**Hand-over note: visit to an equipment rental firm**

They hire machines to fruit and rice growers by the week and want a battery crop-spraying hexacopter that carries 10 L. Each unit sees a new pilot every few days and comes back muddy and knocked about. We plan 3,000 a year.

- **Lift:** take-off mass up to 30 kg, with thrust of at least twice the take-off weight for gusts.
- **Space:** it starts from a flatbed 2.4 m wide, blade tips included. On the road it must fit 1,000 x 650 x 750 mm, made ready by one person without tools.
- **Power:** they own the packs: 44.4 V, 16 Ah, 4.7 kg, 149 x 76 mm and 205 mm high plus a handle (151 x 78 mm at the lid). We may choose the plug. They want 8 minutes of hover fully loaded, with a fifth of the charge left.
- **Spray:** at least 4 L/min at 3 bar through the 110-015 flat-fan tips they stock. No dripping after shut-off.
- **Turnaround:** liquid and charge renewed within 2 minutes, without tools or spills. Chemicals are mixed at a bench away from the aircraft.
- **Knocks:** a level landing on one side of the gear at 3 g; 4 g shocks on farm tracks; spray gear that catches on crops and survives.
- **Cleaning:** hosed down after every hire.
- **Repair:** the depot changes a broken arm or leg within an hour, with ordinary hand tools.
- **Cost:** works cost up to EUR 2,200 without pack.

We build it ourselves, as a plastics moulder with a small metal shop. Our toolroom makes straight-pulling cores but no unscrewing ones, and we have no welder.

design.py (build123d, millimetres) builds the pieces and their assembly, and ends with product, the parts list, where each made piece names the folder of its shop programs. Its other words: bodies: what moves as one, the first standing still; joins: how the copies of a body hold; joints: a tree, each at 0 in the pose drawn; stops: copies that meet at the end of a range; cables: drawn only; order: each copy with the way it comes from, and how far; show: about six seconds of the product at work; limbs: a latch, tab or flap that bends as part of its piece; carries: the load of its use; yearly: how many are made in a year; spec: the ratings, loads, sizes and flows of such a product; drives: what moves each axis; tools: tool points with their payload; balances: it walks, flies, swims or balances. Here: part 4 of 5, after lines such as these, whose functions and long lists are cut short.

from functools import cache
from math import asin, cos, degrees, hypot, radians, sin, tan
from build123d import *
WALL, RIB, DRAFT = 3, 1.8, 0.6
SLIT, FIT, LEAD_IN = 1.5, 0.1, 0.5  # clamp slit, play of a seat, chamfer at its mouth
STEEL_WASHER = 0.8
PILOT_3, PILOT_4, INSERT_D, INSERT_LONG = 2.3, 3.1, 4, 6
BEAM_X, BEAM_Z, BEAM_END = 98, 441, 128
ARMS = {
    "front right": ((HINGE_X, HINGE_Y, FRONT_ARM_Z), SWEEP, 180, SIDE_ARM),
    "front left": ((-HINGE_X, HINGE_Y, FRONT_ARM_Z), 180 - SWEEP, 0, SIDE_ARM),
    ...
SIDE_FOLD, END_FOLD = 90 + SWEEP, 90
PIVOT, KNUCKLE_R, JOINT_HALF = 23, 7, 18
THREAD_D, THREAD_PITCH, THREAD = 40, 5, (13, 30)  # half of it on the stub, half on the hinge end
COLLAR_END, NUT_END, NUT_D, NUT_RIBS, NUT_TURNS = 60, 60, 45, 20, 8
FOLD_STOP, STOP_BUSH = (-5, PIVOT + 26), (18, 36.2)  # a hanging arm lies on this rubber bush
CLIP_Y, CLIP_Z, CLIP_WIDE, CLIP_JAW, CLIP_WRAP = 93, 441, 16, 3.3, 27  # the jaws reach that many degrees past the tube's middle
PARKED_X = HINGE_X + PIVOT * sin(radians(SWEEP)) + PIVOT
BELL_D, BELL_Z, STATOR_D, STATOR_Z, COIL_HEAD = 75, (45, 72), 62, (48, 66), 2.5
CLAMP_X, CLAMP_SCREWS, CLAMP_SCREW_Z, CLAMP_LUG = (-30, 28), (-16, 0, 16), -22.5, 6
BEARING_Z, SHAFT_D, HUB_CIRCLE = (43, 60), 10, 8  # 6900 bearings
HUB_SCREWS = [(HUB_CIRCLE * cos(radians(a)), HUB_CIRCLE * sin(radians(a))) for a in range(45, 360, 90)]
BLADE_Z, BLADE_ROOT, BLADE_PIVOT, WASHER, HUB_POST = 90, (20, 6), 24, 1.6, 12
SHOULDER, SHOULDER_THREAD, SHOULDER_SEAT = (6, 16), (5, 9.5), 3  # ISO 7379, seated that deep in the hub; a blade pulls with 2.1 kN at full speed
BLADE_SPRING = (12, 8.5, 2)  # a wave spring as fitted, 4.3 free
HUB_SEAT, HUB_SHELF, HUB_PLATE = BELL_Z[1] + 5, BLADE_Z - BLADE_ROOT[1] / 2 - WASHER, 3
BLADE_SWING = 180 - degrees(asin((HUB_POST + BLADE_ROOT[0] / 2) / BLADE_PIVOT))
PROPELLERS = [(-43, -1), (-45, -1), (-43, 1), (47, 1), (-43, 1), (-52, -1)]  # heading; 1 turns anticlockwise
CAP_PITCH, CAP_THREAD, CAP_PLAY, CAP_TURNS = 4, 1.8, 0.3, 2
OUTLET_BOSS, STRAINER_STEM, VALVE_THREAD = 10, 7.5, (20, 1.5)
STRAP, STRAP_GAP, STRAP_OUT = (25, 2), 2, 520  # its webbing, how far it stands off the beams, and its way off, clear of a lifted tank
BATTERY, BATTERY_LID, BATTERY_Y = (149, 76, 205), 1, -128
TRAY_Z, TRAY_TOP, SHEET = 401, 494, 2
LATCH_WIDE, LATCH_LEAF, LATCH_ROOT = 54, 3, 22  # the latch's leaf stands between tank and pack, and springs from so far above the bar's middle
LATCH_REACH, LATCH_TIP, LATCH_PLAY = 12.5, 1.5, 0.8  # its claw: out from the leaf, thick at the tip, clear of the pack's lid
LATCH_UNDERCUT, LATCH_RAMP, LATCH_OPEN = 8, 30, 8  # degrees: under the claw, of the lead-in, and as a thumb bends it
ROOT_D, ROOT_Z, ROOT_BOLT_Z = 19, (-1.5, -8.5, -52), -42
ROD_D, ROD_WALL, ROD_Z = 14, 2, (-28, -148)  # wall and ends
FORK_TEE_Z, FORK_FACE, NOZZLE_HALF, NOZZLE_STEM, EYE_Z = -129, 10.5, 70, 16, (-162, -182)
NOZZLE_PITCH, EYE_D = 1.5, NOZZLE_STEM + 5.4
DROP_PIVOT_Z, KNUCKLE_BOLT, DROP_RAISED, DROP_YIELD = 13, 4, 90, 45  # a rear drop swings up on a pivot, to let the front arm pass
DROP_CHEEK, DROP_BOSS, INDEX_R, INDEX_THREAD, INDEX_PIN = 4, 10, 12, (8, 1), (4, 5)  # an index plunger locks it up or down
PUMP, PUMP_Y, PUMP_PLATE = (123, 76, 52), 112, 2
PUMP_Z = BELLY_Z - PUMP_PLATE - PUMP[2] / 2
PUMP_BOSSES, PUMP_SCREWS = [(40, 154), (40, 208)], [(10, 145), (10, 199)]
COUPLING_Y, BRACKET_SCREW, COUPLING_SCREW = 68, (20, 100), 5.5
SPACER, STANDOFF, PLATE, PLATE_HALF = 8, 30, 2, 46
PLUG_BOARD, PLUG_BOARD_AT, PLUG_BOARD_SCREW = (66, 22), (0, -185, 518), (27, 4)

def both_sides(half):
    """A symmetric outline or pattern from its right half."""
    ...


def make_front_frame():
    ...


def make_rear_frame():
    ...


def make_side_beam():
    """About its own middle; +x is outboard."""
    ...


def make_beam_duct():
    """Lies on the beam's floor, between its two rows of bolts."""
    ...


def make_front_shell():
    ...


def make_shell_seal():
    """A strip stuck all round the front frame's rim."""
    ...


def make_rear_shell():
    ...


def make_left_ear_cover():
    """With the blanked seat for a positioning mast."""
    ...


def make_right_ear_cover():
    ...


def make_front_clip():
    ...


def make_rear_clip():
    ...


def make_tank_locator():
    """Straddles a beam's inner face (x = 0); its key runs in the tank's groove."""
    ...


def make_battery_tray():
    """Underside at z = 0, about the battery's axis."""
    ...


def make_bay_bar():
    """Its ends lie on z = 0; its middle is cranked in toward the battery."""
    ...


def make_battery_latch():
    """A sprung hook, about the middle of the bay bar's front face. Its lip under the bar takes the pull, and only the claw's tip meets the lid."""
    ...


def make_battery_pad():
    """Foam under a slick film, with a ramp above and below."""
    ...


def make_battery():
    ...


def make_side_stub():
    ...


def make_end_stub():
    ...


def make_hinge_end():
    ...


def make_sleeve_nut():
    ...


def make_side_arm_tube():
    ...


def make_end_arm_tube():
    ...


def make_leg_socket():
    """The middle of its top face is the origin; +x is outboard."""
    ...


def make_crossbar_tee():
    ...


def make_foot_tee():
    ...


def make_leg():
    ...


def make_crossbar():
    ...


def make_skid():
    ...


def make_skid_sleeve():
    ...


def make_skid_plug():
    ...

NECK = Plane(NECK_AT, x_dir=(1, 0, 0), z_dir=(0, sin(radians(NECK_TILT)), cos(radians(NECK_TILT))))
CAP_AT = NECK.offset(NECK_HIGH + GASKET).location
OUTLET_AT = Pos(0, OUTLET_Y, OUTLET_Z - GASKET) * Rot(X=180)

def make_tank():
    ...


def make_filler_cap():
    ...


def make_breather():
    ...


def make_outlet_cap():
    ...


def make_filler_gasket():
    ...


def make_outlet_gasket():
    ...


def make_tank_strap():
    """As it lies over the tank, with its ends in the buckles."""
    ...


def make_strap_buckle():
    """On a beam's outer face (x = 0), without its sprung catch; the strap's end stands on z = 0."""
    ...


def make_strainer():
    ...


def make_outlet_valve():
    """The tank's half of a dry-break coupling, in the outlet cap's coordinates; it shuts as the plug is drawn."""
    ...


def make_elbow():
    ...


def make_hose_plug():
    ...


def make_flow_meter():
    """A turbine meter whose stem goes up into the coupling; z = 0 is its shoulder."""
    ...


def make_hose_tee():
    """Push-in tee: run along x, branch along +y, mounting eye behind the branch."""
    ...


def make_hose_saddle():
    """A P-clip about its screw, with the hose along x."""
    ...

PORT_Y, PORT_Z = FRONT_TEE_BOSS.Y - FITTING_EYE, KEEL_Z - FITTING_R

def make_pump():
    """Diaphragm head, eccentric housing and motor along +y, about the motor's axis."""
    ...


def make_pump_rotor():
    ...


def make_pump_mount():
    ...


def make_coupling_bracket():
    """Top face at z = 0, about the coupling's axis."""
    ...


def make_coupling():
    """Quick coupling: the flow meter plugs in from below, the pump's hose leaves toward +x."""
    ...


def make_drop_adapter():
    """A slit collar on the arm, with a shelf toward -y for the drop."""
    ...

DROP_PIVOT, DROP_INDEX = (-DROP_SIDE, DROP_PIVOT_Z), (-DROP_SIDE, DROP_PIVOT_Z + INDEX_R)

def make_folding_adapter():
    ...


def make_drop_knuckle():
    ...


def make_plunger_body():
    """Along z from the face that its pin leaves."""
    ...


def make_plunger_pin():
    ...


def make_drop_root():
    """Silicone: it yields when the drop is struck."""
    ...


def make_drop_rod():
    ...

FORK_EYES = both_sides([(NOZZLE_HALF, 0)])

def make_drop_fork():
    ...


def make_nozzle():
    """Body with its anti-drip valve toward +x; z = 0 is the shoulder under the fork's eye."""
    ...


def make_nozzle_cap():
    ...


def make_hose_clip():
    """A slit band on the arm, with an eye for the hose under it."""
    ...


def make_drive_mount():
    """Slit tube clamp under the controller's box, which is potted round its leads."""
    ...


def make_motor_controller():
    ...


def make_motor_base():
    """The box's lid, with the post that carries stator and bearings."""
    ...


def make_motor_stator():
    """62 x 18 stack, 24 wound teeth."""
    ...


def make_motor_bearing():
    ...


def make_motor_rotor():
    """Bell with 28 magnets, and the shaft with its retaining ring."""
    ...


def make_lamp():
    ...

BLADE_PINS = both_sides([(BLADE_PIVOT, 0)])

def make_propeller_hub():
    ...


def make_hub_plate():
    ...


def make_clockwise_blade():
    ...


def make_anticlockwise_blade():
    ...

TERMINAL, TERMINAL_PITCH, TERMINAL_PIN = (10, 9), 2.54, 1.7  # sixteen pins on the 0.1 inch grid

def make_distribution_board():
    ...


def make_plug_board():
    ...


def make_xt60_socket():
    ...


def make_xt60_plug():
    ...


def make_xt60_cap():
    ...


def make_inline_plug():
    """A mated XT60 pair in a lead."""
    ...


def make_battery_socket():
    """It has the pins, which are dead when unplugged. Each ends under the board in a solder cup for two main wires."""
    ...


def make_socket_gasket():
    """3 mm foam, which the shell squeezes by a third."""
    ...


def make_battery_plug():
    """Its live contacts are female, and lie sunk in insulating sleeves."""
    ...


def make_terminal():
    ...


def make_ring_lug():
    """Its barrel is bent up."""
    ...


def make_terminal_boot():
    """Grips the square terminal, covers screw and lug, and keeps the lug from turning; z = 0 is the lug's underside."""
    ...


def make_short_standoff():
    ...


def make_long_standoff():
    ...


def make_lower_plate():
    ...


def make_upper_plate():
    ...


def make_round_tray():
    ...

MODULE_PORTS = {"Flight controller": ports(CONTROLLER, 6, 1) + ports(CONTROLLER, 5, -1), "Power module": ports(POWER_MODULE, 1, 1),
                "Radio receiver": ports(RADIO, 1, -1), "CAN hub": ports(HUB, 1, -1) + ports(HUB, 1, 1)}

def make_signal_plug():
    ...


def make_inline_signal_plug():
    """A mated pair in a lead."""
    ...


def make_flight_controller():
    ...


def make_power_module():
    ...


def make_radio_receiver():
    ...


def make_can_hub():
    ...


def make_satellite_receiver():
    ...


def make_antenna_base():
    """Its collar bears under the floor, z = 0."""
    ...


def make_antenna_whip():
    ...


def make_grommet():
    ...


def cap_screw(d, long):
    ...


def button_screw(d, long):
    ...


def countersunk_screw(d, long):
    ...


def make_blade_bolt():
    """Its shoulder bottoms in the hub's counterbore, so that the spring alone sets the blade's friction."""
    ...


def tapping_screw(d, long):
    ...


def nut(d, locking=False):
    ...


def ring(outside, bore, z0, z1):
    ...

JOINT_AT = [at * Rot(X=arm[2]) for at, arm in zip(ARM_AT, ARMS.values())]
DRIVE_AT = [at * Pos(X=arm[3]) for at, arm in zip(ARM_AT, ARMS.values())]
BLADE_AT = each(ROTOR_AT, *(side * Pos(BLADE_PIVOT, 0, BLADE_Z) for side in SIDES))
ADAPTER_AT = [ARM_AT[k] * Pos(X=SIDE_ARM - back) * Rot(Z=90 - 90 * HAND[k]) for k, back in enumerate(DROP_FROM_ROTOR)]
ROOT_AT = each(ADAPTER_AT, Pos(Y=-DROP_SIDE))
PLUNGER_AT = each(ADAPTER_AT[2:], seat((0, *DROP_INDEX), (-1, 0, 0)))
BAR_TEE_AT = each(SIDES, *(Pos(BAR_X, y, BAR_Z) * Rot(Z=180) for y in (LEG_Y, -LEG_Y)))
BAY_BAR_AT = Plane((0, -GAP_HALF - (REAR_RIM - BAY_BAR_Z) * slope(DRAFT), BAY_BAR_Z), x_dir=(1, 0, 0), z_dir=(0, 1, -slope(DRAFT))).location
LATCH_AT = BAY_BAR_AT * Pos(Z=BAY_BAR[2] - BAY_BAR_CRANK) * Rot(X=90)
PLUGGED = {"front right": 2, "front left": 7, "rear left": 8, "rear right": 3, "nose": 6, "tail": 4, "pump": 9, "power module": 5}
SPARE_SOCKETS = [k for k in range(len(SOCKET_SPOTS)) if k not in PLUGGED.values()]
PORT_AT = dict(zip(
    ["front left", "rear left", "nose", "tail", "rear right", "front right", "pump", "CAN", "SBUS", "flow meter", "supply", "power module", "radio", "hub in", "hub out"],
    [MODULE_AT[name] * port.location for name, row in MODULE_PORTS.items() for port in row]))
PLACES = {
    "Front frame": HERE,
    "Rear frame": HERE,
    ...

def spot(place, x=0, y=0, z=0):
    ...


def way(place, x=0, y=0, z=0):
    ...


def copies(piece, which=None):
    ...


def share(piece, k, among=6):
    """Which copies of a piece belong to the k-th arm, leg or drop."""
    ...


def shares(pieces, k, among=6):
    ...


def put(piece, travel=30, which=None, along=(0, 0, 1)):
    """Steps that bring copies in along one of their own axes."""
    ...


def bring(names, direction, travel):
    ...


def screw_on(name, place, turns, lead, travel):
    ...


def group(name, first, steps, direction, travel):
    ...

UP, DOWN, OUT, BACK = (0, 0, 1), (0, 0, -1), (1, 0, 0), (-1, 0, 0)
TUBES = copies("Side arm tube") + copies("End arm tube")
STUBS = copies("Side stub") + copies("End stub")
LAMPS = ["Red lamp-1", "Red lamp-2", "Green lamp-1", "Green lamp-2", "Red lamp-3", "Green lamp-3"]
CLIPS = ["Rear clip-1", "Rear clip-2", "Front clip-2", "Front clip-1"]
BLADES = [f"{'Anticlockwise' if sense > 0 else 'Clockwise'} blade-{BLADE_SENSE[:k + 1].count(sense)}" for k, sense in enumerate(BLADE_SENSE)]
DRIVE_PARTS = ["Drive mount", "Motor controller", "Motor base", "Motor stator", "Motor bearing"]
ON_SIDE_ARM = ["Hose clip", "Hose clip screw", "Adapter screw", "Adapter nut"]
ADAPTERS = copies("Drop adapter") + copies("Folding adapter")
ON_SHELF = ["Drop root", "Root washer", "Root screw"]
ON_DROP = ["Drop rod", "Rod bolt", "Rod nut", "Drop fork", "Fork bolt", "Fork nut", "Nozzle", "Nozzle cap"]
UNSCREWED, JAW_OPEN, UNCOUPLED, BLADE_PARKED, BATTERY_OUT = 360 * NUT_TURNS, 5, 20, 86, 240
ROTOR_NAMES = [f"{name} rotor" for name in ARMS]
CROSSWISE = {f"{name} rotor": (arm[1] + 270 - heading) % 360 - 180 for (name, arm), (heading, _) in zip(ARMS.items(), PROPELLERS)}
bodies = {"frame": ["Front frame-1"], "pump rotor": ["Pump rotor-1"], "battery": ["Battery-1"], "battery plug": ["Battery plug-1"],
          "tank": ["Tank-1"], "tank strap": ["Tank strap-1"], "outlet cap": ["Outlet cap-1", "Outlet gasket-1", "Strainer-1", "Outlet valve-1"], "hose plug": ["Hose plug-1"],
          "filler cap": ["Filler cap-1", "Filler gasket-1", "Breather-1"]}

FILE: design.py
joints = [
    {"name": "pump", "type": "hinge", "on": "frame", "moves": "pump rotor", "at": (0, PUMP_Y + 60, PUMP_Z), "axis": (0, 1, 0)},
    {"name": "unplug", "type": "slide", "on": "frame", "moves": "battery plug", "at": PLUG_BOARD_AT, "axis": UP, "range": [0, 40], "loose": True},
    {"name": "battery lift", "type": "slide", "on": "frame", "moves": "battery", "at": (0, BATTERY_Y, TRAY_Z), "axis": UP, "range": [0, BATTERY_OUT], "comes_out": True,
     "after": {"battery latch": LATCH_OPEN}, "holds_by": "hand"},  # seated, the latch holds it down; part way out, it falls back
    {"name": "uncouple", "type": "slide", "on": "outlet cap", "moves": "hose plug", "at": OUTLET_AT.position, "axis": DOWN, "range": [0, UNCOUPLED], "comes_out": True,
     "holds_by": ["Outlet valve-1", "Hose plug-1"]},
    {"name": "tank lift", "type": "slide", "on": "frame", "moves": "tank", "at": (0, 0, BEAM_Z), "axis": UP, "range": [0, 500], "comes_out": True, "holds_by": "hand",
     "after": {"tank strap": STRAP_OUT}},
    {"name": "tank strap", "type": "slide", "on": "frame", "moves": "tank strap", "at": (0, 0, BEAM_Z), "axis": UP, "range": [0, STRAP_OUT], "comes_out": True,
     "holds_by": ["Strap buckle-1", "Tank strap-1"]},
    {"name": "filler cap", "type": "screw", "on": "tank", "moves": "filler cap", "at": CAP_AT.position, "axis": NECK.z_dir, "pitch": CAP_PITCH, "range": [0, 1800], "comes_out": True},
    {"name": "outlet cap", "type": "screw", "on": "tank", "moves": "outlet cap", "at": OUTLET_AT.position, "axis": DOWN, "pitch": CAP_PITCH, "range": [0, 1440], "comes_out": True},
]
drives = [{"joint": "pump", "by": ["Pump-1", "Pump rotor-1"], "rated": 0.19, "peak": 0.45, "speed": 18000}]
stops = [{"joint": "battery lift", "at": 0, "between": ["Battery-1", "Battery tray-1"]}, {"joint": "tank lift", "at": 0, "between": ["Tank-1", "Tank pad-1"]}]
limbs = [{"name": "battery latch", "of": "Battery latch-1", "range": [0, LATCH_OPEN], "axis": BACK, "at": spot(LATCH_AT, 0, -WALL, LATCH_ROOT),
          "box": [(-LATCH_WIDE, -2 * LATCH_REACH, LATCH_ROOT), (LATCH_WIDE, LATCH_LEAF, BATTERY[2])]}]
joins = [
    # Inserts are melted in on their knurls, and the grommets sit between their flanges
    *([f"{piece}-{k}", f"{host}-{k}", "press"] for piece, host in (("Limit insert", "Leg socket"), ("Skid insert", "Foot tee")) for k in (1, 2, 3, 4)),
    *([name, "Front frame-1", "press"] for piece in ("Front shell insert", "Board insert", "Tray insert", "Grommet") for name in copies(piece)),
    *([name, "Rear frame-1", "press"] for piece in ("Rear shell insert", "Plug board insert") for name in copies(piece)),
    *([name, f"End stub-{k + 1}", "press"] for k in (0, 1) for name in shares(["Stub insert"], k, 2)),
    *([name, f"Side beam-{k + 1}", "glue"] for k in (0, 1) for name in shares(["Tank pad"], k, 2)),
    *([name, host, "glue"] for k, host in enumerate(("Bay bar-1", "Rear frame-1")) for name in shares(["Battery pad"], k, 2)),
    *([name, f"Skid-{k + 1}", "clamp"] for k in (0, 1) for name in shares(["Foot tee"], k, 2)),
    *([name, f"Skid-{k + 1}", "press"] for k in (0, 1) for name in shares(["Skid sleeve", "Skid plug"], k, 2)),
    *([f"{piece}-{k}", f"Leg-{k}", "clamp"] for piece in ("Leg socket", "Crossbar tee", "Foot tee") for k in (1, 2, 3, 4)),
    *([f"Crossbar tee-{k}", f"Crossbar-{bar}", "clamp"] for k, bar in ((1, 1), (2, 2), (3, 2), (4, 1))),
    *([name, "Distribution board-1", "solder"] for name in copies("XT60 socket") + copies("Terminal")),
    *([plug, socket, "press"] for plug, socket in zip(copies("XT60 plug"), copies("XT60 socket", PLUGGED.values()))),  # sprung contacts
    ["Battery socket-1", "Plug board-1", "solder"],
    ["Socket gasket-1", "Plug board-1", "glue"], ["Shell seal-1", "Front frame-1", "glue"],
    *([cap, socket, "press"] for cap, socket in zip(copies("XT60 cap"), copies("XT60 socket", SPARE_SOCKETS))),
    *([boot, f"Ring lug-{k}", "press"] for boot, k in zip(copies("Red boot") + copies("Black boot"), (1, 3, 2, 4))),
    *([plug, f"{host}-1", "press"] for plug, host in zip(copies("Signal plug"), (name for name, row in MODULE_PORTS.items() for _ in row))),  # latched
    # The modules stand on adhesive foam pads
    ["Flight controller-1", "Lower plate-1", "glue"], ["Power module-1", "Lower plate-1", "glue"], ["Radio receiver-1", "Upper plate-1", "glue"],
    ["CAN hub-1", "Upper plate-1", "glue"], ["Satellite receiver-1", "Round tray-1", "glue"],
    # The breather holds by its barb
    ["Breather-1", "Filler cap-1", "press"], ["Filler gasket-1", "Filler cap-1", "press"], ["Outlet gasket-1", "Outlet cap-1", "press"],
    ["Hose tee-5", "Pump-1", "press"], ["Flow meter-1", "Coupling-1", "press"],  # a collet and an O-ring grip each stem
    *([cap, nozzle, "press"] for cap, nozzle in zip(copies("Nozzle cap"), copies("Nozzle"))),  # a bayonet with a flat seal
]
arm_steps, drop_steps = [], []

for k, name in enumerate(ARMS):
    at, outward = JOINT_AT[k], way(JOINT_AT[k], 1)
    bodies[f"{name} arm"] = [TUBES[k], LAMPS[k], *shares(["Hinge end", "Tube pin", "Drive clamp screw", *DRIVE_PARTS], k)]
    bodies[f"{name} nut"] = copies("Sleeve nut", [k])
    bodies[f"{name} rotor"] = shares(["Motor rotor", "Propeller hub", "Hub screw", "Hub plate", "Blade washer", "Blade spring", "Blade bolt"], k)
    first = {f"{name} lock": UNSCREWED, **CROSSWISE}
    for jaw, side in (("upper", 1), ("lower", -1)) if k < 4 else ():
        z, out = at.position.Z, 1 if "right" in name else -1
        limbs.append({"name": f"{name} {jaw} jaw", "of": CLIPS[k], "range": [0, JAW_OPEN], "axis": (0, -side * out, 0),
                      "at": (out * (PARKED_X - 14), CLIP_Y if "rear" in name else -CLIP_Y, z + side * 7.5),
                      "box": [(PARKED_X - 17, -CLIP_WIDE / 2 - 1, z + min(side * 7.5, side * 24)), (PARKED_X + 20, CLIP_WIDE / 2 + 1, z + max(side * 7.5, side * 24))]})
        first[f"{name} {jaw} jaw"] = JAW_OPEN
    if name.startswith("front"):  # a front arm folds under the parked rear arm, whose drop is locked up
        other = name.replace("front", "rear")
        first |= {f"{other} lock": UNSCREWED, f"{other} fold": SIDE_FOLD, f"{other} drop pin": INDEX_PIN[1], f"{other} drop fold": DROP_RAISED}
    joints += [
        {"name": f"{name} fold", "type": "hinge", "on": "frame", "moves": f"{name} arm", "at": spot(at, 0, PIVOT), "axis": way(at, z=1),
         "range": [0, SIDE_FOLD if k < 4 else END_FOLD], "after": first, "holds_by": [f"Sleeve nut-{k + 1}", STUBS[k]]},
        {"name": f"{name} lock", "type": "screw", "on": f"{name} arm", "moves": f"{name} nut", "at": spot(at, THREAD[0]), "axis": outward,
         "pitch": THREAD_PITCH, "range": [0, UNSCREWED], "comes_out": True},
        {"name": f"{name} rotor", "type": "hinge", "on": f"{name} arm", "moves": f"{name} rotor", "at": spot(DRIVE_AT[k], z=BEARING_Z[1]), "axis": UP},
    ]
    drives.append({"joint": f"{name} rotor", "by": [f"Motor stator-{k + 1}", f"Motor rotor-{k + 1}"], "rated": 1.6, "peak": 3.5, "speed": 34800})
    stops.append({"joint": f"{name} fold", "at": 0, "between": [TUBES[k], STUBS[k]]})
    stops.append({"joint": f"{name} fold", "at": SIDE_FOLD, "between": [TUBES[k], CLIPS[k]]} if k < 4 else
                 {"joint": f"{name} fold", "at": END_FOLD, "between": [f"Hinge end-{k + 1}", f"Stop bush-{k - 3}"]})
    joins += [[TUBES[k], f"Hinge end-{k + 1}", "glue"], [f"Tube pin-{k + 1}", f"Hinge end-{k + 1}", "glue"], [f"Drive mount-{k + 1}", TUBES[k], "clamp"]]
    for n in (2 * k, 2 * k + 1):
        label = f"{name} blade {n % 2 + 1}"
        bodies[label] = [BLADES[n]]
        joints.append({"name": label, "type": "hinge", "on": f"{name} rotor", "moves": label, "at": BLADE_AT[n].position, "axis": UP,
                       "range": [-BLADE_SWING, BLADE_SWING], "holds_by": [f"Blade washer-{2 * n + 2}", BLADES[n]]})
    arm_steps += [
        *group(f"{name} tube", [f"Hinge end-{k + 1}"], [*bring([TUBES[k]], outward, 70), *put("Tube pin", 12, [k])], outward, 75),
        *put("Pivot bolt", 55, [k]), *put("Pivot nut", 25, [k]),
        *screw_on(f"Sleeve nut-{k + 1}", PLACES["Sleeve nut"][k], NUT_TURNS, THREAD_PITCH, ARMS[name][3])]
    if k < 4:
        mine = lambda piece: share(piece, k, 4)
        bodies[f"{name} arm"] += [ADAPTERS[k], *shares(ON_SIDE_ARM, k, 4)]
        bodies[f"{name} drop"] = [*shares(ON_DROP, k, 4), f"Hose tee-{k + 1}"]
        shelf, outboard = f"{name} arm", way(ROOT_AT[k], -1)
        if name.startswith("rear"):
            shelf, (knuckle, plunger, pin) = f"{name} knuckle", shares(["Drop knuckle", "Plunger body", "Plunger pin"], k - 2, 2)
            bodies[f"{name} arm"] += [plunger, *shares(["Knuckle bolt", "Knuckle nut"], k - 2, 2)]
            bodies |= {shelf: [knuckle], f"{name} drop pin": [pin]}
            joints += [
                {"name": f"{name} drop pin", "type": "slide", "on": f"{name} arm", "moves": f"{name} drop pin", "at": PLUNGER_AT[k - 2].position, "axis": outboard,
                 "range": [0, INDEX_PIN[1]], "holds_by": [plunger, pin]},
                {"name": f"{name} drop fold", "type": "hinge", "on": f"{name} arm", "moves": shelf, "at": spot(ADAPTER_AT[k], 0, *DROP_PIVOT), "axis": outboard,
                 "range": [0, DROP_RAISED], "after": {f"{name} drop pin": INDEX_PIN[1]}, "holds_by": [pin, knuckle]},
            ]
            stops += [{"joint": f"{name} drop fold", "at": angle, "between": [knuckle, ADAPTERS[k]]} for angle in (0, DROP_RAISED)]
            drop_steps += [*put("Drop knuckle", 40, [k - 2], DOWN), *put("Knuckle bolt", 25, [k - 2]), *put("Knuckle nut", 12, [k - 2]), *bring([plunger, pin], outboard, 25)]
        bodies[shelf] += shares(ON_SHELF, k, 4)
        # When the drop is struck, its silicone root bends along its length and toward any side
        joints.append({"name": f"{name} drop", "type": "hinge", "on": shelf, "moves": f"{name} drop", "at": spot(ROOT_AT[k], z=(ROOT_Z[1] + ROD_Z[0]) / 2),
                       "axis": outboard, "range": [-DROP_YIELD, DROP_YIELD], "flexes": f"Drop root-{k + 1}"})
        joins += [[f"Hose clip-{k + 1}", TUBES[k], "clamp"], [ADAPTERS[k], TUBES[k], "clamp"], [f"Drop rod-{k + 1}", f"Drop root-{k + 1}", "press"]]
        arm_steps += [*put("Hose clip", 430, [k], OUT), *put("Hose clip screw", 15, [k]), *bring([ADAPTERS[k]], outward, 270),
                      *put("Adapter screw", 25, mine("Adapter screw")), *put("Adapter nut", 20, mine("Adapter nut"))]
        drop_steps += [
            *group(f"{name} spray drop", [f"Drop fork-{k + 1}"], [
                *put("Drop rod", 40, [k]), *put("Hose tee", 20, [k], DOWN), *put("Fork bolt", 50, [k]), *put("Fork nut", 12, [k]),
                *put("Nozzle", 30, mine("Nozzle"), DOWN), *put("Nozzle cap", 15, mine("Nozzle cap"), DOWN),
                *put("Drop root", 30, [k]), *put("Rod bolt", 30, [k]), *put("Rod nut", 12, [k])], DOWN, 40),
            *put("Root washer", 20, mine("Root washer")), *put("Root screw", 25, mine("Root screw"))]
    arm_steps += [*bring([*shares([*DRIVE_PARTS, "Motor rotor"], k), LAMPS[k]], outward, 100), *put("Drive clamp screw", 20, share("Drive clamp screw", k))]


def crossbar_steps(bar, first, second):
    """The bar slides up one leg; the other leg then goes in through its tee."""
    lugs = [*share("Crossbar screw", first, 4), *share("Crossbar screw", second, 4)]
    inward = way(BAR_TEE_AT[first], 1)
    return [*put("Leg", 50, [first]),
            *group(f"crossbar {bar}", copies("Crossbar tee", [first]), [*bring([f"Crossbar-{bar}"], inward, 30), *bring(copies("Crossbar tee", [second]), inward, 30)],
                   way(PLACES["Leg"][first], z=1), 190),
            *put("Leg", 280, [second]), *put("Crossbar screw", 15, lugs), *put("Crossbar nut", 10, lugs)]


def skid_steps(k):
    steps = [*put("Foot tee", 200, [2 * k]), *put("Foot tee", 200, [2 * k + 1], DOWN),
             *put("Skid insert", 12, share("Skid insert", k, 2)), *put("Skid screw", 12, share("Skid screw", k, 2)),
             *put("Skid sleeve", 165, share("Skid sleeve", k, 2)), *put("Skid plug", 20, share("Skid plug", k, 2))]
    return group(f"skid {k + 1}", [f"Skid-{k + 1}"], steps, way(PLACES["Leg"][2 * k], z=1), 40)


# Every metal thread without a locknut gets medium threadlocker. Leads go through the beams before the boards, and through each arm with its drive.
order = [
    {"put": ["Front frame-1"]}, *put("Front shell insert", 12), *put("Board insert", 12), *put("Tray insert", 12), *put("Grommet", 40),
    *bring(copies("Side beam"), (0, -1, 0), 60), *bring(copies("Beam duct"), (0, -1, 0), 270),
    *group("rear frame", ["Rear frame-1"], [*put("Rear shell insert", 12), *put("Plug board insert", 12)], (0, -1, 0), 60),
    *put("Leg socket", 20, along=DOWN), *put("Limit insert", 12), *put("Socket washer", 55), *put("Socket bolt", 70), *put("Socket nut", 60),
    *put("Front clip", 20, along=OUT), *put("Rear clip", 20, along=OUT), *put("Clip screw", 15),
    *put("Tank locator", 20, along=BACK), *put("Locator screw", 12), *put("Tank pad", 10, along=DOWN),
    *put("Strap buckle", 20, along=OUT), *put("Buckle screw", 12),
    *put("Battery tray", 100, along=DOWN), *put("Tray screw", 12), *put("Tray nut", 8),
    *group("bay bar", ["Bay bar-1"], [*put("Battery latch", 10, along=(0, 1, 0)), *put("Latch screw", 12), *put("Latch nut", 8)], way(BAY_BAR_AT, z=1), 20),
    *put("Bay bar screw", 12), *put("Bay bar nut", 8), *put("Battery pad", 20),
    *put("Side stub", 45, along=OUT), *put("Stub bolt", 50), *put("Stub nut", 25),
    *(step for k in (0, 1) for step in group(f"end stub {k + 1}", [f"End stub-{k + 1}"], put("Stub insert", 12, share("Stub insert", k, 2)), way(JOINT_AT[4 + k], 1), 60)),
    *put("Stub screw", 25), *put("Stop bush", 25, along=(0, 1, 0)), *put("Stop bolt", 55), *put("Stop nut", 25),
    *crossbar_steps(1, 0, 3), *crossbar_steps(2, 1, 2), *put("Limit screw", 12), *skid_steps(0), *skid_steps(1),
    *put("Foot screw", 15), *put("Foot nut", 10), *put("Leg clamp screw", 18), *put("Leg clamp nut", 10),
    *group("distribution board", ["Distribution board-1"], [*put("XT60 socket", 10), *put("Terminal", 10)], UP, 100), *put("Short standoff", 20),
    *group("plug board", ["Plug board-1"], put("Battery socket", 10), UP, 30), *put("Plug board screw", 20), *put("Socket gasket", 20),
    *put("Ring lug", 20), *put("Terminal screw", 20), *put("Red boot", 30), *put("Black boot", 30),
    *arm_steps, *bring(copies("Inline plug") + copies("Inline signal plug"), UP, 60),
    *put("Right ear cover", 30, along=OUT), *put("Left ear cover", 30, along=OUT), *put("Cover screw", 15),
    *drop_steps,
    *group("coupling", ["Coupling bracket-1"], [*put("Coupling", 20, along=DOWN), *put("Coupling screw", 12)], DOWN, 60), *put("Bracket screw", 70), *put("Flow meter", 20, along=DOWN),
    *group("pump", ["Pump-1", "Pump rotor-1"], [*put("Pump mount", 10), *put("Pump screw", 12), *put("Elbow", 15, along=DOWN), *put("Hose tee", 15, [4], BACK)], DOWN, 60),
    *put("Mount screw", 15), *put("Hose tee", 15, [5], DOWN), *put("Hose tee", 15, [6]), *put("Tee screw", 30), *put("Hose saddle", 15), *put("Saddle screw", 15),
    *(step for k in (1, 2) for step in bring([f"Antenna base-{k}", f"Antenna whip-{k}"], DOWN, 25)), *put("Antenna nut", 20),
    *put("XT60 plug", 20), *put("XT60 cap", 20), *put("Lower plate", 80), *put("Flight controller", 30), *put("Power module", 30), *put("Signal plug", 8, range(12)), *put("Long standoff", 20),
    *put("Upper plate", 50), *put("Plate screw", 12), *put("Radio receiver", 20), *put("CAN hub", 20), *put("Signal plug", 8, range(12, len(PORT_AT))),
    *put("Round tray", 40), *put("Round tray screw", 25), *put("Satellite receiver", 25),
    *put("Shell seal", 80), *put("Front shell", 80), *put("Rear shell", 40), *put("Shell screw", 45),
    *put("Propeller hub", 10), *put("Hub screw", 25), *put("Blade washer", 12, range(0, 24, 2)), *put("Clockwise blade", 15), *put("Anticlockwise blade", 15),
    *put("Blade washer", 10, range(1, 24, 2)), *put("Blade spring", 10), *put("Hub plate", 10), *put("Blade bolt", 25),
    {"group": "outlet", "steps": [{"put": ["Outlet cap-1"]}, *put("Outlet gasket", 20, along=DOWN), *put("Outlet valve", 15), *put("Strainer", 25, along=DOWN)]},
    *group("tank", ["Tank-1"], screw_on("@outlet", OUTLET_AT, 4, CAP_PITCH, 30), UP, 520), *put("Hose plug", 20, along=DOWN),
    {"group": "filler cap", "steps": [{"put": ["Filler cap-1"]}, *put("Filler gasket", 25, along=DOWN), *put("Breather", 12)]},
    *screw_on("@filler cap", CAP_AT, 5, CAP_PITCH, 15),
    *put("Battery", BATTERY_OUT), *put("Battery plug", 35), *put("Tank strap", 240),
]

FRONT_ARMS, REAR_ARMS, END_ARMS = (list(ARMS)[k:k + 2] for k in (0, 2, 4))


def moves(joint, arms, value):
    return {f"{name} {joint}": value for name in arms}


def jaws(value):
    return {limb["name"]: value for limb in limbs if limb["of"] in CLIPS}

def drops(angle):
    """The index pins are pulled, the rear drops swung, and the pins let go."""
    return [{"move": moves(joint, REAR_ARMS, value), "seconds": seconds} for joint, value, seconds in (("drop pin", INDEX_PIN[1], 0.1), ("drop fold", angle, 0.3), ("drop pin", 0, 0.1))]


def blades(arms, angle):
    """Both blades of each parked propeller swing back toward their arm."""
    return {f"{name} blade {n}": angle * side for name in arms for n, side in ((1, 1), (2, -1))}


def spraying(turns, seconds):
    """Rotors and pump run; the blades come to rest across their arms."""
    rotors = {name: 360 * turns * sense + CROSSWISE[name] for name, (_, sense) in zip(ROTOR_NAMES, PROPELLERS)}
    return {"move": {**rotors, "pump": 360 * turns}, "seconds": seconds, "steady": True}


NYLON, TUBE_ALLOY, SHEET_ALLOY = "PA6-GF30", "aluminium 6061-T6", "aluminium 5052-H32"
BLACK, ORANGE, YELLOW, ANODISED = "#1d1e21 plastic", "#f47a20 plastic", "#e8b420 plastic", "black anodised"
DRIVE_SET = "drive set: brushless outrunner motor 6218 150 KV with 80 A FOC controller and lamp, 44.4 V"
PUMP_UNIT = "brushless diaphragm pump with motor and controller, 44.4 V 60 W, 5 L/min, 0.35 MPa"
ANTENNA = "hinged whip antenna 2.4 GHz"
PLUNGER = "spring-loaded index plunger M8 x 1, pin 4, stroke 5"


def made(folder, material, finish, **more):
    return {"folder": folder, "material": material, "finish": finish, **more}


def bought(what, grams, finish, **more):
    return {"bought": what, "grams": grams, "finish": finish, **more}


def standard(what):
    return {"bought": what, "material": "stainless steel 304", "finish": "stainless steel"}


def thread(male, d, pitch, start, end):
    return {"male": male, "d": d, "pitch": pitch, "from": start, "to": end}


def pillar_threads(long):
    return [thread(True, 3, 0.5, (0, 0, 0), (0, 0, -7)), thread(False, 3, 0.5, (0, 0, long), (0, 0, long - 6.5))]


PUMP_THREADS = [*(thread(False, 4, 0.7, (x, y - PUMP_Y, PUMP[2] / 2), (x, y - PUMP_Y, PUMP[2] / 2 - 8)) for x, y in both_sides(PUMP_SCREWS)),
                thread(False, 12, 1, *((PUMP[1] / 2 - deep, PORT_Y - PUMP_Y, PORT_Z - PUMP_Z) for deep in (0, 10)))]

if __name__ == "__main__":
    front_frame = make_front_frame()
    rear_frame = make_rear_frame()
    side_beam = make_side_beam()
    front_shell = make_front_shell()
    rear_shell = make_rear_shell()
    right_ear_cover = make_right_ear_cover()
    left_ear_cover = make_left_ear_cover()
    front_clip = make_front_clip()
    rear_clip = make_rear_clip()
    tank_locator = make_tank_locator()
    strap_buckle = make_strap_buckle()
    tank_strap = make_tank_strap()
    battery_tray = make_battery_tray()
    bay_bar = make_bay_bar()
    battery_latch = make_battery_latch()
    battery_pad = make_battery_pad()
    battery = make_battery()
    side_stub = make_side_stub()
    end_stub = make_end_stub()
    hinge_end = make_hinge_end()
    sleeve_nut = make_sleeve_nut()
    side_arm_tube = make_side_arm_tube()
    end_arm_tube = make_end_arm_tube()
    drive_mount = make_drive_mount()
    motor_controller = make_motor_controller()
    motor_base = make_motor_base()
    motor_stator = make_motor_stator()
    motor_bearing = make_motor_bearing()
    motor_rotor = make_motor_rotor()
    lamp = make_lamp()
    propeller_hub = make_propeller_hub()
    hub_plate = make_hub_plate()
    clockwise_blade = make_clockwise_blade()
    anticlockwise_blade = make_anticlockwise_blade()
    blade_bolt = make_blade_bolt()
    leg_socket = make_leg_socket()
    leg = make_leg()
    crossbar_tee = make_crossbar_tee()
    crossbar = make_crossbar()
    foot_tee = make_foot_tee()
    skid = make_skid()
    skid_sleeve = make_skid_sleeve()
    skid_plug = make_skid_plug()
    tank = make_tank()
    filler_cap = make_filler_cap()
    filler_gasket = make_filler_gasket()
    breather = make_breather()
    outlet_cap = make_outlet_cap()
    outlet_gasket = make_outlet_gasket()
    strainer = make_strainer()
    elbow = make_elbow()
    coupling_bracket = make_coupling_bracket()
    coupling = make_coupling()
    pump = make_pump()
    pump_rotor = make_pump_rotor()
    pump_mount = make_pump_mount()
    hose_tee = make_hose_tee()
    hose_clip = make_hose_clip()
    drop_adapter = make_drop_adapter()
    drop_root = make_drop_root()
    drop_rod = make_drop_rod()
    drop_fork = make_drop_fork()
    nozzle = make_nozzle()
    nozzle_cap = make_nozzle_cap()
    distribution_board = make_distribution_board()
    xt60_socket = make_xt60_socket()
    xt60_plug = make_xt60_plug()
    terminal = make_terminal()
    ring_lug = make_ring_lug()
    short_standoff = make_short_standoff()
    lower_plate = make_lower_plate()
    long_standoff = make_long_standoff()
    upper_plate = make_upper_plate()
    flight_controller = make_flight_controller()
    power_module = make_power_module()
    radio_receiver = make_radio_receiver()
    can_hub = make_can_hub()
    round_tray = make_round_tray()
    satellite_receiver = make_satellite_receiver()
    antenna_base = make_antenna_base()
    antenna_whip = make_antenna_whip()
    grommet = make_grommet()
    plug_board = make_plug_board()
    battery_socket = make_battery_socket()
    battery_plug = make_battery_plug()
    inline_plug = make_inline_plug()
    beam_duct = make_beam_duct()
    shell_seal = make_shell_seal()
    outlet_valve = make_outlet_valve()
    hose_plug = make_hose_plug()
    flow_meter = make_flow_meter()
    hose_saddle = make_hose_saddle()
    folding_adapter = make_folding_adapter()
    drop_knuckle = make_drop_knuckle()
    plunger_body = make_plunger_body()
    plunger_pin = make_plunger_pin()
    xt60_cap = make_xt60_cap()
    terminal_boot = make_terminal_boot()
    signal_plug = make_signal_plug()
    socket_gasket = make_socket_gasket()
    inline_signal_plug = make_inline_signal_plug()
    assembly = Compound(children=[
        *[at * front_frame for at in PLACES["Front frame"]],  # Front frame
        *[at * rear_frame for at in PLACES["Rear frame"]],  # Rear frame
        *[at * side_beam for at in PLACES["Side beam"]],  # Side beam
        *[at * beam_duct for at in PLACES["Beam duct"]],  # Beam duct
        *[at * front_shell for at in PLACES["Front shell"]],  # Front shell
        *[at * shell_seal for at in PLACES["Shell seal"]],  # Shell seal
        *[at * rear_shell for at in PLACES["Rear shell"]],  # Rear shell
        *[at * ring(INSERT_D, 3, -INSERT_LONG, 0) for at in PLACES["Front shell insert"]],  # Front shell insert
        *[at * ring(INSERT_D, 3, -INSERT_LONG, 0) for at in PLACES["Rear shell insert"]],  # Rear shell insert
        *[at * button_screw(3, 8) for at in PLACES["Shell screw"]],  # Shell screw
        *[at * right_ear_cover for at in PLACES["Right ear cover"]],  # Right ear cover
        *[at * left_ear_cover for at in PLACES["Left ear cover"]],  # Left ear cover
        *[at * tapping_screw(2.9, 9.5) for at in PLACES["Cover screw"]],  # Cover screw
        *[at * front_clip for at in PLACES["Front clip"]],  # Front clip
        *[at * rear_clip for at in PLACES["Rear clip"]],  # Rear clip
        *[at * tapping_screw(2.9, 9.5) for at in PLACES["Clip screw"]],  # Clip screw
        *[at * tank_locator for at in PLACES["Tank locator"]],  # Tank locator
        *[at * tapping_screw(2.9, 6.5) for at in PLACES["Locator screw"]],  # Locator screw
        *[at * ring(12, 0, -6, 0) for at in PLACES["Tank pad"]],  # Tank pad
        *[at * strap_buckle for at in PLACES["Strap buckle"]],  # Strap buckle
        *[at * tapping_screw(2.9, 6.5) for at in PLACES["Buckle screw"]],  # Buckle screw
        *[at * tank_strap for at in PLACES["Tank strap"]],  # Tank strap
        *[at * battery_tray for at in PLACES["Battery tray"]],  # Battery tray
        *[at * countersunk_screw(3, 8) for at in PLACES["Tray screw"]],  # Tray screw
        *[at * nut(3) for at in PLACES["Tray nut"]],  # Tray nut
        *[at * bay_bar for at in PLACES["Bay bar"]],  # Bay bar
        *[at * countersunk_screw(3, 8) for at in PLACES["Bay bar screw"]],  # Bay bar screw
        *[at * nut(3) for at in PLACES["Bay bar nut"]],  # Bay bar nut
        *[at * battery_latch for at in PLACES["Battery latch"]],  # Battery latch
        *[at * button_screw(3, 10) for at in PLACES["Latch screw"]],  # Latch screw
        *[at * nut(3, True) for at in PLACES["Latch nut"]],  # Latch nut
        *[at * battery_pad for at in PLACES["Battery pad"]],  # Battery pad
        *[at * battery for at in PLACES["Battery"]],  # Battery
        *[at * side_stub for at in PLACES["Side stub"]],  # Side stub
        *[at * cap_screw(3, 45) for at in PLACES["Stub bolt"]],  # Stub bolt
        *[at * nut(3) for at in PLACES["Stub nut"]],  # Stub nut
        *[at * end_stub for at in PLACES["End stub"]],  # End stub
        *[at * ring(INSERT_D, 3, -INSERT_LONG, 0) for at in PLACES["Stub insert"]],  # Stub insert
        *[at * button_screw(3, 10) for at in PLACES["Stub screw"]],  # Stub screw
        *[at * button_screw(6, 50) for at in PLACES["Pivot bolt"]],  # Pivot bolt
        *[at * nut(6, True) for at in PLACES["Pivot nut"]],  # Pivot nut
        *[at * ring(STOP_BUSH[0], 6, -STOP_BUSH[1] / 2, STOP_BUSH[1] / 2) for at in PLACES["Stop bush"]],  # Stop bush
        *[at * button_screw(6, 50) for at in PLACES["Stop bolt"]],  # Stop bolt
        *[at * nut(6, True) for at in PLACES["Stop nut"]],  # Stop nut
        *[at * hinge_end for at in PLACES["Hinge end"]],  # Hinge end
        *[at * ring(3, 0, 0, 4) for at in PLACES["Tube pin"]],  # Tube pin
        *[at * sleeve_nut for at in PLACES["Sleeve nut"]],  # Sleeve nut
        *[at * side_arm_tube for at in PLACES["Side arm tube"]],  # Side arm tube
        *[at * end_arm_tube for at in PLACES["End arm tube"]],  # End arm tube
        *[at * drive_mount for at in PLACES["Drive mount"]],  # Drive mount
        *[at * cap_screw(3, 12) for at in PLACES["Drive clamp screw"]],  # Drive clamp screw
        *[at * motor_controller for at in PLACES["Motor controller"]],  # Motor controller
        *[at * motor_base for at in PLACES["Motor base"]],  # Motor base
        *[at * motor_stator for at in PLACES["Motor stator"]],  # Motor stator
        *[at * motor_bearing for at in PLACES["Motor bearing"]],  # Motor bearing
        *[at * motor_rotor for at in PLACES["Motor rotor"]],  # Motor rotor
        *[at * lamp for at in PLACES["Red lamp"]],  # Red lamp
        *[at * lamp for at in PLACES["Green lamp"]],  # Green lamp
        *[at * propeller_hub for at in PLACES["Propeller hub"]],  # Propeller hub
        *[at * cap_screw(3, 10) for at in PLACES["Hub screw"]],  # Hub screw
        *[at * hub_plate for at in PLACES["Hub plate"]],  # Hub plate
        *[at * clockwise_blade for at in PLACES["Clockwise blade"]],  # Clockwise blade
        *[at * anticlockwise_blade for at in PLACES["Anticlockwise blade"]],  # Anticlockwise blade
        *[at * ring(12, 6.4, 0, WASHER) for at in PLACES["Blade washer"]],  # Blade washer
        *[at * ring(*BLADE_SPRING[:2], 0, BLADE_SPRING[2]) for at in PLACES["Blade spring"]],  # Blade spring
        *[at * blade_bolt for at in PLACES["Blade bolt"]],  # Blade bolt
        *[at * leg_socket for at in PLACES["Leg socket"]],  # Leg socket
        *[at * ring(9, 4.3, 0, STEEL_WASHER) for at in PLACES["Socket washer"]],  # Socket washer
        *[at * cap_screw(4, 65) for at in PLACES["Socket bolt"]],  # Socket bolt
        *[at * nut(4, True) for at in PLACES["Socket nut"]],  # Socket nut
        *[at * cap_screw(4, 12) for at in PLACES["Leg clamp screw"]],  # Leg clamp screw
        *[at * nut(4) for at in PLACES["Leg clamp nut"]],  # Leg clamp nut
        *[at * ring(INSERT_D, 3, -4, 0) for at in PLACES["Limit insert"]],  # Limit insert
        *[at * button_screw(3, 8) for at in PLACES["Limit screw"]],  # Limit screw
        *[at * leg for at in PLACES["Leg"]],  # Leg
        *[at * crossbar_tee for at in PLACES["Crossbar tee"]],  # Crossbar tee
        *[at * cap_screw(3, 10) for at in PLACES["Crossbar screw"]],  # Crossbar screw
        *[at * nut(3) for at in PLACES["Crossbar nut"]],  # Crossbar nut
        *[at * crossbar for at in PLACES["Crossbar"]],  # Crossbar
        *[at * foot_tee for at in PLACES["Foot tee"]],  # Foot tee
        *[at * cap_screw(3, 10) for at in PLACES["Foot screw"]],  # Foot screw
        *[at * nut(3) for at in PLACES["Foot nut"]],  # Foot nut
        *[at * ring(INSERT_D, 3, -4, 0) for at in PLACES["Skid insert"]],  # Skid insert
        *[at * button_screw(3, 8) for at in PLACES["Skid screw"]],  # Skid screw
        *[at * skid for at in PLACES["Skid"]],  # Skid
        *[at * skid_sleeve for at in PLACES["Skid sleeve"]],  # Skid sleeve
        *[at * skid_plug for at in PLACES["Skid plug"]],  # Skid plug
        *[at * tank for at in PLACES["Tank"]],  # Tank
        *[at * filler_cap for at in PLACES["Filler cap"]],  # Filler cap
        *[at * filler_gasket for at in PLACES["Filler gasket"]],  # Filler gasket
        *[at * breather for at in PLACES["Breather"]],  # Breather
        *[at * outlet_cap for at in PLACES["Outlet cap"]],  # Outlet cap
        *[at * outlet_gasket for at in PLACES["Outlet gasket"]],  # Outlet gasket
        *[at * strainer for at in PLACES["Strainer"]],  # Strainer
        *[at * outlet_valve for at in PLACES["Outlet valve"]],  # Outlet valve
        *[at * hose_plug for at in PLACES["Hose plug"]],  # Hose plug
        *[at * elbow for at in PLACES["Elbow"]],  # Elbow
        *[at * coupling_bracket for at in PLACES["Coupling bracket"]],  # Coupling bracket
        *[at * tapping_screw(3.9, 9.5) for at in PLACES["Bracket screw"]],  # Bracket screw
        *[at * coupling for at in PLACES["Coupling"]],  # Coupling
        *[at * button_screw(3, 8) for at in PLACES["Coupling screw"]],  # Coupling screw
        *[at * flow_meter for at in PLACES["Flow meter"]],  # Flow meter
        *[at * pump for at in PLACES["Pump"]],  # Pump
        *[at * pump_rotor for at in PLACES["Pump rotor"]],  # Pump rotor
        *[at * pump_mount for at in PLACES["Pump mount"]],  # Pump mount
        *[at * button_screw(4, 8) for at in PLACES["Pump screw"]],  # Pump screw
        *[at * tapping_screw(3.9, 9.5) for at in PLACES["Mount screw"]],  # Mount screw
        *[at * hose_tee for at in PLACES["Hose tee"]],  # Hose tee
        *[at * tapping_screw(3.9, 25) for at in PLACES["Tee screw"]],  # Tee screw
        *[at * hose_saddle for at in PLACES["Hose saddle"]],  # Hose saddle
        *[at * tapping_screw(3.9, 9.5) for at in PLACES["Saddle screw"]],  # Saddle screw
        *[at * hose_clip for at in PLACES["Hose clip"]],  # Hose clip
        *[at * tapping_screw(2.9, 9.5) for at in PLACES["Hose clip screw"]],  # Hose clip screw
        *[at * drop_adapter for at in PLACES["Drop adapter"]],  # Drop adapter
        *[at * folding_adapter for at in PLACES["Folding adapter"]],  # Folding adapter
        *[at * drop_knuckle for at in PLACES["Drop knuckle"]],  # Drop knuckle
        *[at * button_screw(4, 20) for at in PLACES["Knuckle bolt"]],  # Knuckle bolt
        *[at * nut(4, True) for at in PLACES["Knuckle nut"]],  # Knuckle nut
        *[at * plunger_body for at in PLACES["Plunger body"]],  # Plunger body
        *[at * plunger_pin for at in PLACES["Plunger pin"]],  # Plunger pin
        *[at * cap_screw(3, 8) for at in PLACES["Adapter screw"]],  # Adapter screw
        *[at * nut(3) for at in PLACES["Adapter nut"]],  # Adapter nut
        *[at * drop_root for at in PLACES["Drop root"]],  # Drop root
        *[at * ring(9, 3.2, 0, STEEL_WASHER) for at in PLACES["Root washer"]],  # Root washer
        *[at * tapping_screw(2.9, 16) for at in PLACES["Root screw"]],  # Root screw
        *[at * button_screw(3, 25) for at in PLACES["Rod bolt"]],  # Rod bolt
        *[at * nut(3, True) for at in PLACES["Rod nut"]],  # Rod nut
        *[at * drop_rod for at in PLACES["Drop rod"]],  # Drop rod
        *[at * drop_fork for at in PLACES["Drop fork"]],  # Drop fork
        *[at * button_screw(4, 45) for at in PLACES["Fork bolt"]],  # Fork bolt
        *[at * nut(4, True) for at in PLACES["Fork nut"]],  # Fork nut
        *[at * nozzle for at in PLACES["Nozzle"]],  # Nozzle
        *[at * nozzle_cap for at in PLACES["Nozzle cap"]],  # Nozzle cap
        *[at * ring(INSERT_D, 3, -INSERT_LONG, 0) for at in PLACES["Board insert"]],  # Board insert
        *[at * distribution_board for at in PLACES["Distribution board"]],  # Distribution board
        *[at * xt60_socket for at in PLACES["XT60 socket"]],  # XT60 socket
        *[at * xt60_plug for at in PLACES["XT60 plug"]],  # XT60 plug
        *[at * xt60_cap for at in PLACES["XT60 cap"]],  # XT60 cap
        *[at * terminal for at in PLACES["Terminal"]],  # Terminal
        *[at * ring_lug for at in PLACES["Ring lug"]],  # Ring lug
        *[at * button_screw(4, 8) for at in PLACES["Terminal screw"]],  # Terminal screw
        *[at * terminal_boot for at in PLACES["Red boot"]],  # Red boot
        *[at * terminal_boot for at in PLACES["Black boot"]],  # Black boot
        *[at * short_standoff for at in PLACES["Short standoff"]],  # Short standoff
        *[at * lower_plate for at in PLACES["Lower plate"]],  # Lower plate
        *[at * long_standoff for at in PLACES["Long standoff"]],  # Long standoff
        *[at * upper_plate for at in PLACES["Upper plate"]],  # Upper plate
        *[at * button_screw(3, 6) for at in PLACES["Plate screw"]],  # Plate screw
        *[at * flight_controller for at in PLACES["Flight controller"]],  # Flight controller
        *[at * power_module for at in PLACES["Power module"]],  # Power module
        *[at * radio_receiver for at in PLACES["Radio receiver"]],  # Radio receiver
        *[at * can_hub for at in PLACES["CAN hub"]],  # CAN hub
        *[at * signal_plug for at in PLACES["Signal plug"]],  # Signal plug
        *[at * ring(INSERT_D, 3, -INSERT_LONG, 0) for at in PLACES["Tray insert"]],  # Tray insert
        *[at * round_tray for at in PLACES["Round tray"]],  # Round tray
        *[at * button_screw(3, 8) for at in PLACES["Round tray screw"]],  # Round tray screw
        *[at * satellite_receiver for at in PLACES["Satellite receiver"]],  # Satellite receiver
        *[at * antenna_base for at in PLACES["Antenna base"]],  # Antenna base
        *[at * antenna_whip for at in PLACES["Antenna whip"]],  # Antenna whip
        *[at * nut(6) for at in PLACES["Antenna nut"]],  # Antenna nut
        *[at * grommet for at in PLACES["Grommet"]],  # Grommet
        *[at * ring(INSERT_D, 3, -INSERT_LONG, 0) for at in PLACES["Plug board insert"]],  # Plug board insert
        *[at * plug_board for at in PLACES["Plug board"]],  # Plug board
        *[at * button_screw(3, 8) for at in PLACES["Plug board screw"]],  # Plug board screw
        *[at * battery_socket for at in PLACES["Battery socket"]],  # Battery socket
        *[at * socket_gasket for at in PLACES["Socket gasket"]],  # Socket gasket
        *[at * battery_plug for at in PLACES["Battery plug"]],  # Battery plug
        *[at * inline_plug for at in PLACES["Inline plug"]],  # Inline plug
        *[at * inline_signal_plug for at in PLACES["Inline signal plug"]],  # Inline signal plug
    ])

product = {
    "name": "Crop-spraying hexacopter, 10 L",
    "yearly": 3000,
    "pieces": {
        "Front frame": made("front_frame", NYLON, BLACK),
        "Rear frame": made("rear_frame", NYLON, BLACK),
        "Side beam": made("side_beam", TUBE_ALLOY, ANODISED),
        "Beam duct": made("beam_duct", "PP", BLACK),
        "Front shell": made("front_shell", "ASA", ORANGE),
        "Shell seal": bought("self-adhesive closed-cell EPDM foam strip 3 x 1.5", 1, "black rubber", material="foam"),
        "Rear shell": made("rear_shell", "ASA", ORANGE),
        "Front shell insert": {"bought": "INSERT M3x6"},
        "Rear shell insert": {"bought": "INSERT M3x6"},
        "Shell screw": standard("ISO7380 M3x8"),
        "Right ear cover": made("right_ear_cover", NYLON, BLACK),
        "Left ear cover": made("left_ear_cover", NYLON, BLACK),
        "Cover screw": standard("TAPPING 2.9x9.5"),
        "Front clip": made("front_clip", NYLON, BLACK),
        "Rear clip": made("rear_clip", NYLON, BLACK),
        "Clip screw": standard("TAPPING 2.9x9.5"),
        "Tank locator": made("tank_locator", NYLON, BLACK),
        "Locator screw": standard("TAPPING 2.9x6.5"),
        "Tank pad": {"bought": "FOOT 12x6"},
        "Strap buckle": bought("screw-on quick-release buckle for 25 mm strap, 500 N", 10, BLACK, material="acetal (POM)"),
        "Buckle screw": standard("TAPPING 2.9x6.5"),
        "Tank strap": bought("polyester strap 25 mm, adjustable, with a buckle tongue at each end, 500 N", 30, BLACK),
        "Battery tray": made("battery_tray", SHEET_ALLOY, "aluminium"),
        "Tray screw": standard("ISO10642 M3x8"),
        "Tray nut": standard("ISO4032 M3"),
        "Bay bar": made("bay_bar", SHEET_ALLOY, ANODISED),
        "Bay bar screw": standard("ISO10642 M3x8"),
        "Bay bar nut": standard("ISO4032 M3"),
        "Battery latch": made("battery_latch", NYLON, BLACK),
        "Latch screw": standard("ISO7380 M3x10"),
        "Latch nut": standard("ISO10511 M3"),
        "Battery pad": bought("self-adhesive EPDM foam pad 30 x 22 x 5, faced with UHMW-PE film", 1, "black rubber", material="foam"),
        "Battery": bought("lithium battery pack 12S 44.4 V 16 Ah 25C in a hard case, with protection, balancing, switch and thermistor", 4700, "#e6e2ea plastic"),
        "Side stub": made("side_stub", NYLON, BLACK),
        "Stub bolt": standard("ISO4762 M3x45"),
        "Stub nut": standard("ISO4032 M3"),
        "End stub": made("end_stub", NYLON, BLACK),
        "Stub insert": {"bought": "INSERT M3x6"},
        "Stub screw": standard("ISO7380 M3x10"),
        "Pivot bolt": standard("ISO7380 M6x50"),
        "Pivot nut": standard("ISO7040 M6"),
        "Stop bush": bought("bonded rubber bush 18 x 36 on a 10 x 6 steel tube", 22, "black rubber", material="rubber"),
        "Stop bolt": standard("ISO7380 M6x50"),
        "Stop nut": standard("ISO7040 M6"),
        "Hinge end": made("hinge_end", NYLON, BLACK),
        "Tube pin": standard("ISO2338 3x4"),
        "Sleeve nut": made("sleeve_nut", NYLON, BLACK),
        "Side arm tube": bought("carbon fibre tube 30 x 27, 537 long", 112, "#26272b plastic", material="carbon fibre"),
        "End arm tube": bought("carbon fibre tube 30 x 27, 407 long", 85, "#26272b plastic", material="carbon fibre"),
        "Drive mount": bought(DRIVE_SET, 105, ANODISED, material="aluminium", threads=[thread(False, 3, 0.5, (x, -SLIT / 2, CLAMP_SCREW_Z), (x, -CLAMP_LUG, CLAMP_SCREW_Z)) for x in CLAMP_SCREWS]),
        "Drive clamp screw": standard("ISO4762 M3x12"),
        "Motor controller": bought(DRIVE_SET, 50, "green plastic"),
        "Motor base": bought(DRIVE_SET, 70, ANODISED, material="aluminium"),
        "Motor stator": bought(DRIVE_SET, 225, "copper"),
        "Motor bearing": bought(DRIVE_SET, 9, "steel", material="steel"),
        "Motor rotor": bought(DRIVE_SET, 148, ANODISED, material="aluminium", threads=[thread(False, 3, 0.5, (x, y, BELL_Z[1]), (x, y, BELL_Z[1] - 5.4)) for x, y in HUB_SCREWS]),
        "Red lamp": bought(DRIVE_SET, 10, "#f2a0a0 plastic"),
        "Green lamp": bought(DRIVE_SET, 10, "#a8f0c0 plastic"),
        "Propeller hub": bought("folding propeller hub", 34, ANODISED, material="aluminium", threads=[thread(False, 5, 0.8, (x, 0, HUB_SHELF - SHOULDER_SEAT), (x, 0, BELL_Z[1] + 1)) for x, _ in BLADE_PINS]),
        "Hub screw": standard("ISO4762 M3x10"),
        "Hub plate": bought("folding propeller top plate", 9, ANODISED, material="aluminium"),
        "Clockwise blade": bought("folding propeller blade 650 mm, clockwise", 40, BLACK, material=NYLON),
        "Anticlockwise blade": bought("folding propeller blade 650 mm, anticlockwise", 40, BLACK, material=NYLON),
        "Blade washer": {"bought": "NYLON M6"},
        "Blade spring": bought("crest-to-crest wave spring washer 12 x 8.5, 4.3 free, 60 N at 2", 0.4, "stainless steel", material="stainless spring steel 301"),
        "Blade bolt": bought("shoulder screw ISO 7379 6 x 16, M5, class 12.9, zinc flake", 8, "zinc steel", material="alloy steel 42CrMo4", threads=[thread(True, 5, 0.8, (0, 0, -SHOULDER[1]), (0, 0, -SHOULDER[1] - SHOULDER_THREAD[1]))]),
        "Leg socket": made("leg_socket", NYLON, BLACK),
        "Socket washer": standard("ISO7089 M4"),
        "Socket bolt": standard("ISO4762 M4x65"),
        "Socket nut": standard("ISO10511 M4"),
        "Leg clamp screw": standard("ISO4762 M4x12"),
        "Leg clamp nut": standard("ISO4032 M4"),
        "Limit insert": {"bought": "INSERT M3x4"},
        "Limit screw": standard("ISO7380 M3x8"),
        "Leg": made("leg", TUBE_ALLOY, ANODISED),
        "Crossbar tee": made("crossbar_tee", NYLON, BLACK),
        "Crossbar screw": standard("ISO4762 M3x10"),
        "Crossbar nut": standard("ISO4032 M3"),
        "Crossbar": made("crossbar", TUBE_ALLOY, ANODISED),
        "Foot tee": made("foot_tee", NYLON, BLACK),
        "Foot screw": standard("ISO4762 M3x10"),
        "Foot nut": standard("ISO4032 M3"),
        "Skid insert": {"bought": "INSERT M3x4"},
        "Skid screw": standard("ISO7380 M3x8"),
        "Skid": made("skid", TUBE_ALLOY, ANODISED),
        "Skid sleeve": made("skid_sleeve", "foam", "black rubber"),
        "Skid plug": bought("rubber end plug for 18 mm tube", 6, "black rubber", material="rubber"),
        "Tank": made("tank", "HDPE", "#f4f3ee plastic"),
        "Filler cap": made("filler_cap", "PP", BLACK),
        "Filler gasket": made("filler_gasket", "rubber EPDM", "black rubber"),
        "Breather": bought("push-in tank breather valve 12 mm", 4, "black rubber", material="rubber EPDM"),
        "Outlet cap": made("outlet_cap", "PP", BLACK),
        "Outlet gasket": made("outlet_gasket", "rubber EPDM", "black rubber"),
        "Strainer": bought("suction strainer, 50 mesh", 5, "white plastic", material="PP", threads=[thread(True, 12, 1, (0, 0, 0), (0, 0, STRAINER_STEM))]),
        "Outlet valve": bought("dry-break coupling body with self-closing valve and thumb latch, 9 mm bore, M20 x 1.5", 16, "#d8d8d2 plastic", material="PP",
                               threads=[thread(True, *VALVE_THREAD, (0, 0, 0), (0, 0, OUTLET_BOSS)), thread(False, 12, 1, (0, 0, 0), (0, 0, STRAINER_STEM + 1))]),
        "Hose plug": bought("dry-break elbow plug, self-closing, 12 mm push-in", 13, "#d8d8d2 plastic", material="PP"),
        "Elbow": bought("push-in swivel elbow 12 mm, M12 x 1", 11, BLACK, material="acetal (POM)", threads=[thread(True, 12, 1, (0, 0, 11), (0, 0, 19))]),
        "Coupling bracket": made("coupling_bracket", NYLON, BLACK),
        "Bracket screw": standard("TAPPING 3.9x9.5"),
        "Coupling": bought("hose quick coupling 12 mm", 18, BLACK, material="acetal (POM)", threads=[thread(False, 3, 0.5, (x, 0, 0), (x, 0, -7)) for x in (COUPLING_SCREW, -COUPLING_SCREW)]),
        "Coupling screw": standard("ISO7380 M3x8"),
        "Flow meter": bought("turbine flow meter 5 V, 0.3 to 6 L/min, 12 mm stem and push-in", 30, BLACK, material="acetal (POM)"),
        "Pump": bought(PUMP_UNIT, 270, BLACK, threads=PUMP_THREADS),
        "Pump rotor": bought(PUMP_UNIT, 118, "steel"),
        "Pump mount": made("pump_mount", SHEET_ALLOY, ANODISED),
        "Pump screw": standard("ISO7380 M4x8"),
        "Mount screw": standard("TAPPING 3.9x9.5"),
        "Hose tee": bought("push-in tee 8 mm", 10, "#1c2238 plastic", material="acetal (POM)"),
        "Tee screw": standard("TAPPING 3.9x25"),
        "Hose saddle": bought("nylon P-clip 8 mm", 1, BLACK, material="PA6"),
        "Saddle screw": standard("TAPPING 3.9x9.5"),
        "Hose clip": made("hose_clip", "PA6", BLACK),
        "Hose clip screw": standard("TAPPING 2.9x9.5"),
        "Drop adapter": made("drop_adapter", NYLON, BLACK),
        "Folding adapter": made("folding_adapter", NYLON, BLACK, threads=[thread(False, *INDEX_THREAD, (-DROP_BOSS, *DROP_INDEX), (0, *DROP_INDEX))]),
        "Drop knuckle": made("drop_knuckle", NYLON, BLACK),
        "Knuckle bolt": standard("ISO7380 M4x20"),
        "Knuckle nut": standard("ISO10511 M4"),
        "Plunger body": bought(PLUNGER, 6, "stainless steel", material="stainless steel 304", threads=[thread(True, *INDEX_THREAD, (0, 0, 0.2), (0, 0, DROP_BOSS))]),
        "Plunger pin": bought(PLUNGER, 4, BLACK, material="stainless steel 304"),
        "Adapter screw": standard("ISO4762 M3x8"),
        "Adapter nut": standard("ISO4032 M3"),
        "Drop root": made("drop_root", "silicone", "black rubber"),
        "Root washer": bought("large washer ISO 7093 M3", 0.4, "stainless steel", material="stainless steel 304"),
        "Root screw": standard("TAPPING 2.9x16"),
        "Rod bolt": standard("ISO7380 M3x25"),
        "Rod nut": standard("ISO10511 M3"),
        "Drop rod": made("drop_rod", "PA6", BLACK),
        "Drop fork": made("drop_fork", NYLON, BLACK, threads=[thread(False, NOZZLE_STEM, NOZZLE_PITCH, *((x, y, z) for z in EYE_Z)) for x, y in FORK_EYES]),
        "Fork bolt": standard("ISO7380 M4x45"),
        "Fork nut": standard("ISO10511 M4"),
        "Nozzle": bought("spray nozzle body with anti-drip valve, 8 mm push-in", 20, BLACK, material="acetal (POM)", threads=[thread(True, NOZZLE_STEM, NOZZLE_PITCH, (0, 0, 0), (0, 0, EYE_Z[0] - EYE_Z[1]))]),
        "Nozzle cap": bought("bayonet cap with flat-fan tip 110-015", 8, "#2fae7c plastic", material="acetal (POM)"),
        "Board insert": {"bought": "INSERT M3x6"},
        "Distribution board": made("distribution_board", "FR4", BLACK),
        "XT60 socket": bought("XT60 board socket 60 A", 4, YELLOW),
        "XT60 plug": bought("XT60 cable plug 60 A", 4, YELLOW),
        "XT60 cap": bought("XT60 blanking cap", 1, "black rubber", material="rubber"),
        "Terminal": bought("M4 power terminal, 16 pins, 180 A", 6, "steel", material="brass", threads=[thread(False, 4, 0.7, (0, 0, TERMINAL[1]), (0, 0, 1))]),
        "Ring lug": bought("ring lug 10 mm2 M4", 4, "steel", material="copper"),
        "Terminal screw": standard("ISO7380 M4x8"),
        "Red boot": bought("insulating boot for a ring lug, red", 2, "red rubber", material="rubber"),
        "Black boot": bought("insulating boot for a ring lug, black", 2, "black rubber", material="rubber"),
        "Short standoff": bought("brass hex pillar M3 x 8, male-female", 1.3, "brass", material="brass", threads=pillar_threads(SPACER)),
        "Lower plate": made("lower_plate", "phenolic laminate", BLACK),
        "Long standoff": bought("brass hex pillar M3 x 30, male-female", 5, "brass", material="brass", threads=pillar_threads(STANDOFF)),
        "Upper plate": made("upper_plate", "phenolic laminate", BLACK),
        "Plate screw": standard("ISO7380 M3x6"),
        "Flight controller": bought("flight controller 5 V 3 W with gyros, accelerometers and barometer", 90, BLACK),
        "Power module": bought("power module 60 V to 5 V 3 A, fused, with voltage sensor", 40, BLACK),
        "Radio receiver": bought("radio receiver 2.4 GHz 5 V", 30, BLACK),
        "CAN hub": bought("CAN hub 5 V", 20, BLACK),
        "Signal plug": bought("keyed latching signal plug, 6 ways", 0.4, "white plastic"),
        "Tray insert": {"bought": "INSERT M3x6"},
        "Round tray": made("round_tray", NYLON, BLACK),
        "Round tray screw": standard("ISO7380 M3x8"),
        "Satellite receiver": bought("satellite receiver with compass 5 V, CAN", 40, "white plastic"),
        "Antenna base": bought(ANTENNA, 8, BLACK, threads=[thread(True, 6, 1, (0, 0, 0), (0, 0, 9))]),
        "Antenna whip": bought(ANTENNA, 4, BLACK),
        "Antenna nut": standard("ISO4032 M6"),
        "Grommet": bought("two-hole rubber grommet 24 x 11", 2, "black rubber", material="rubber"),
        "Plug board insert": {"bought": "INSERT M3x6"},
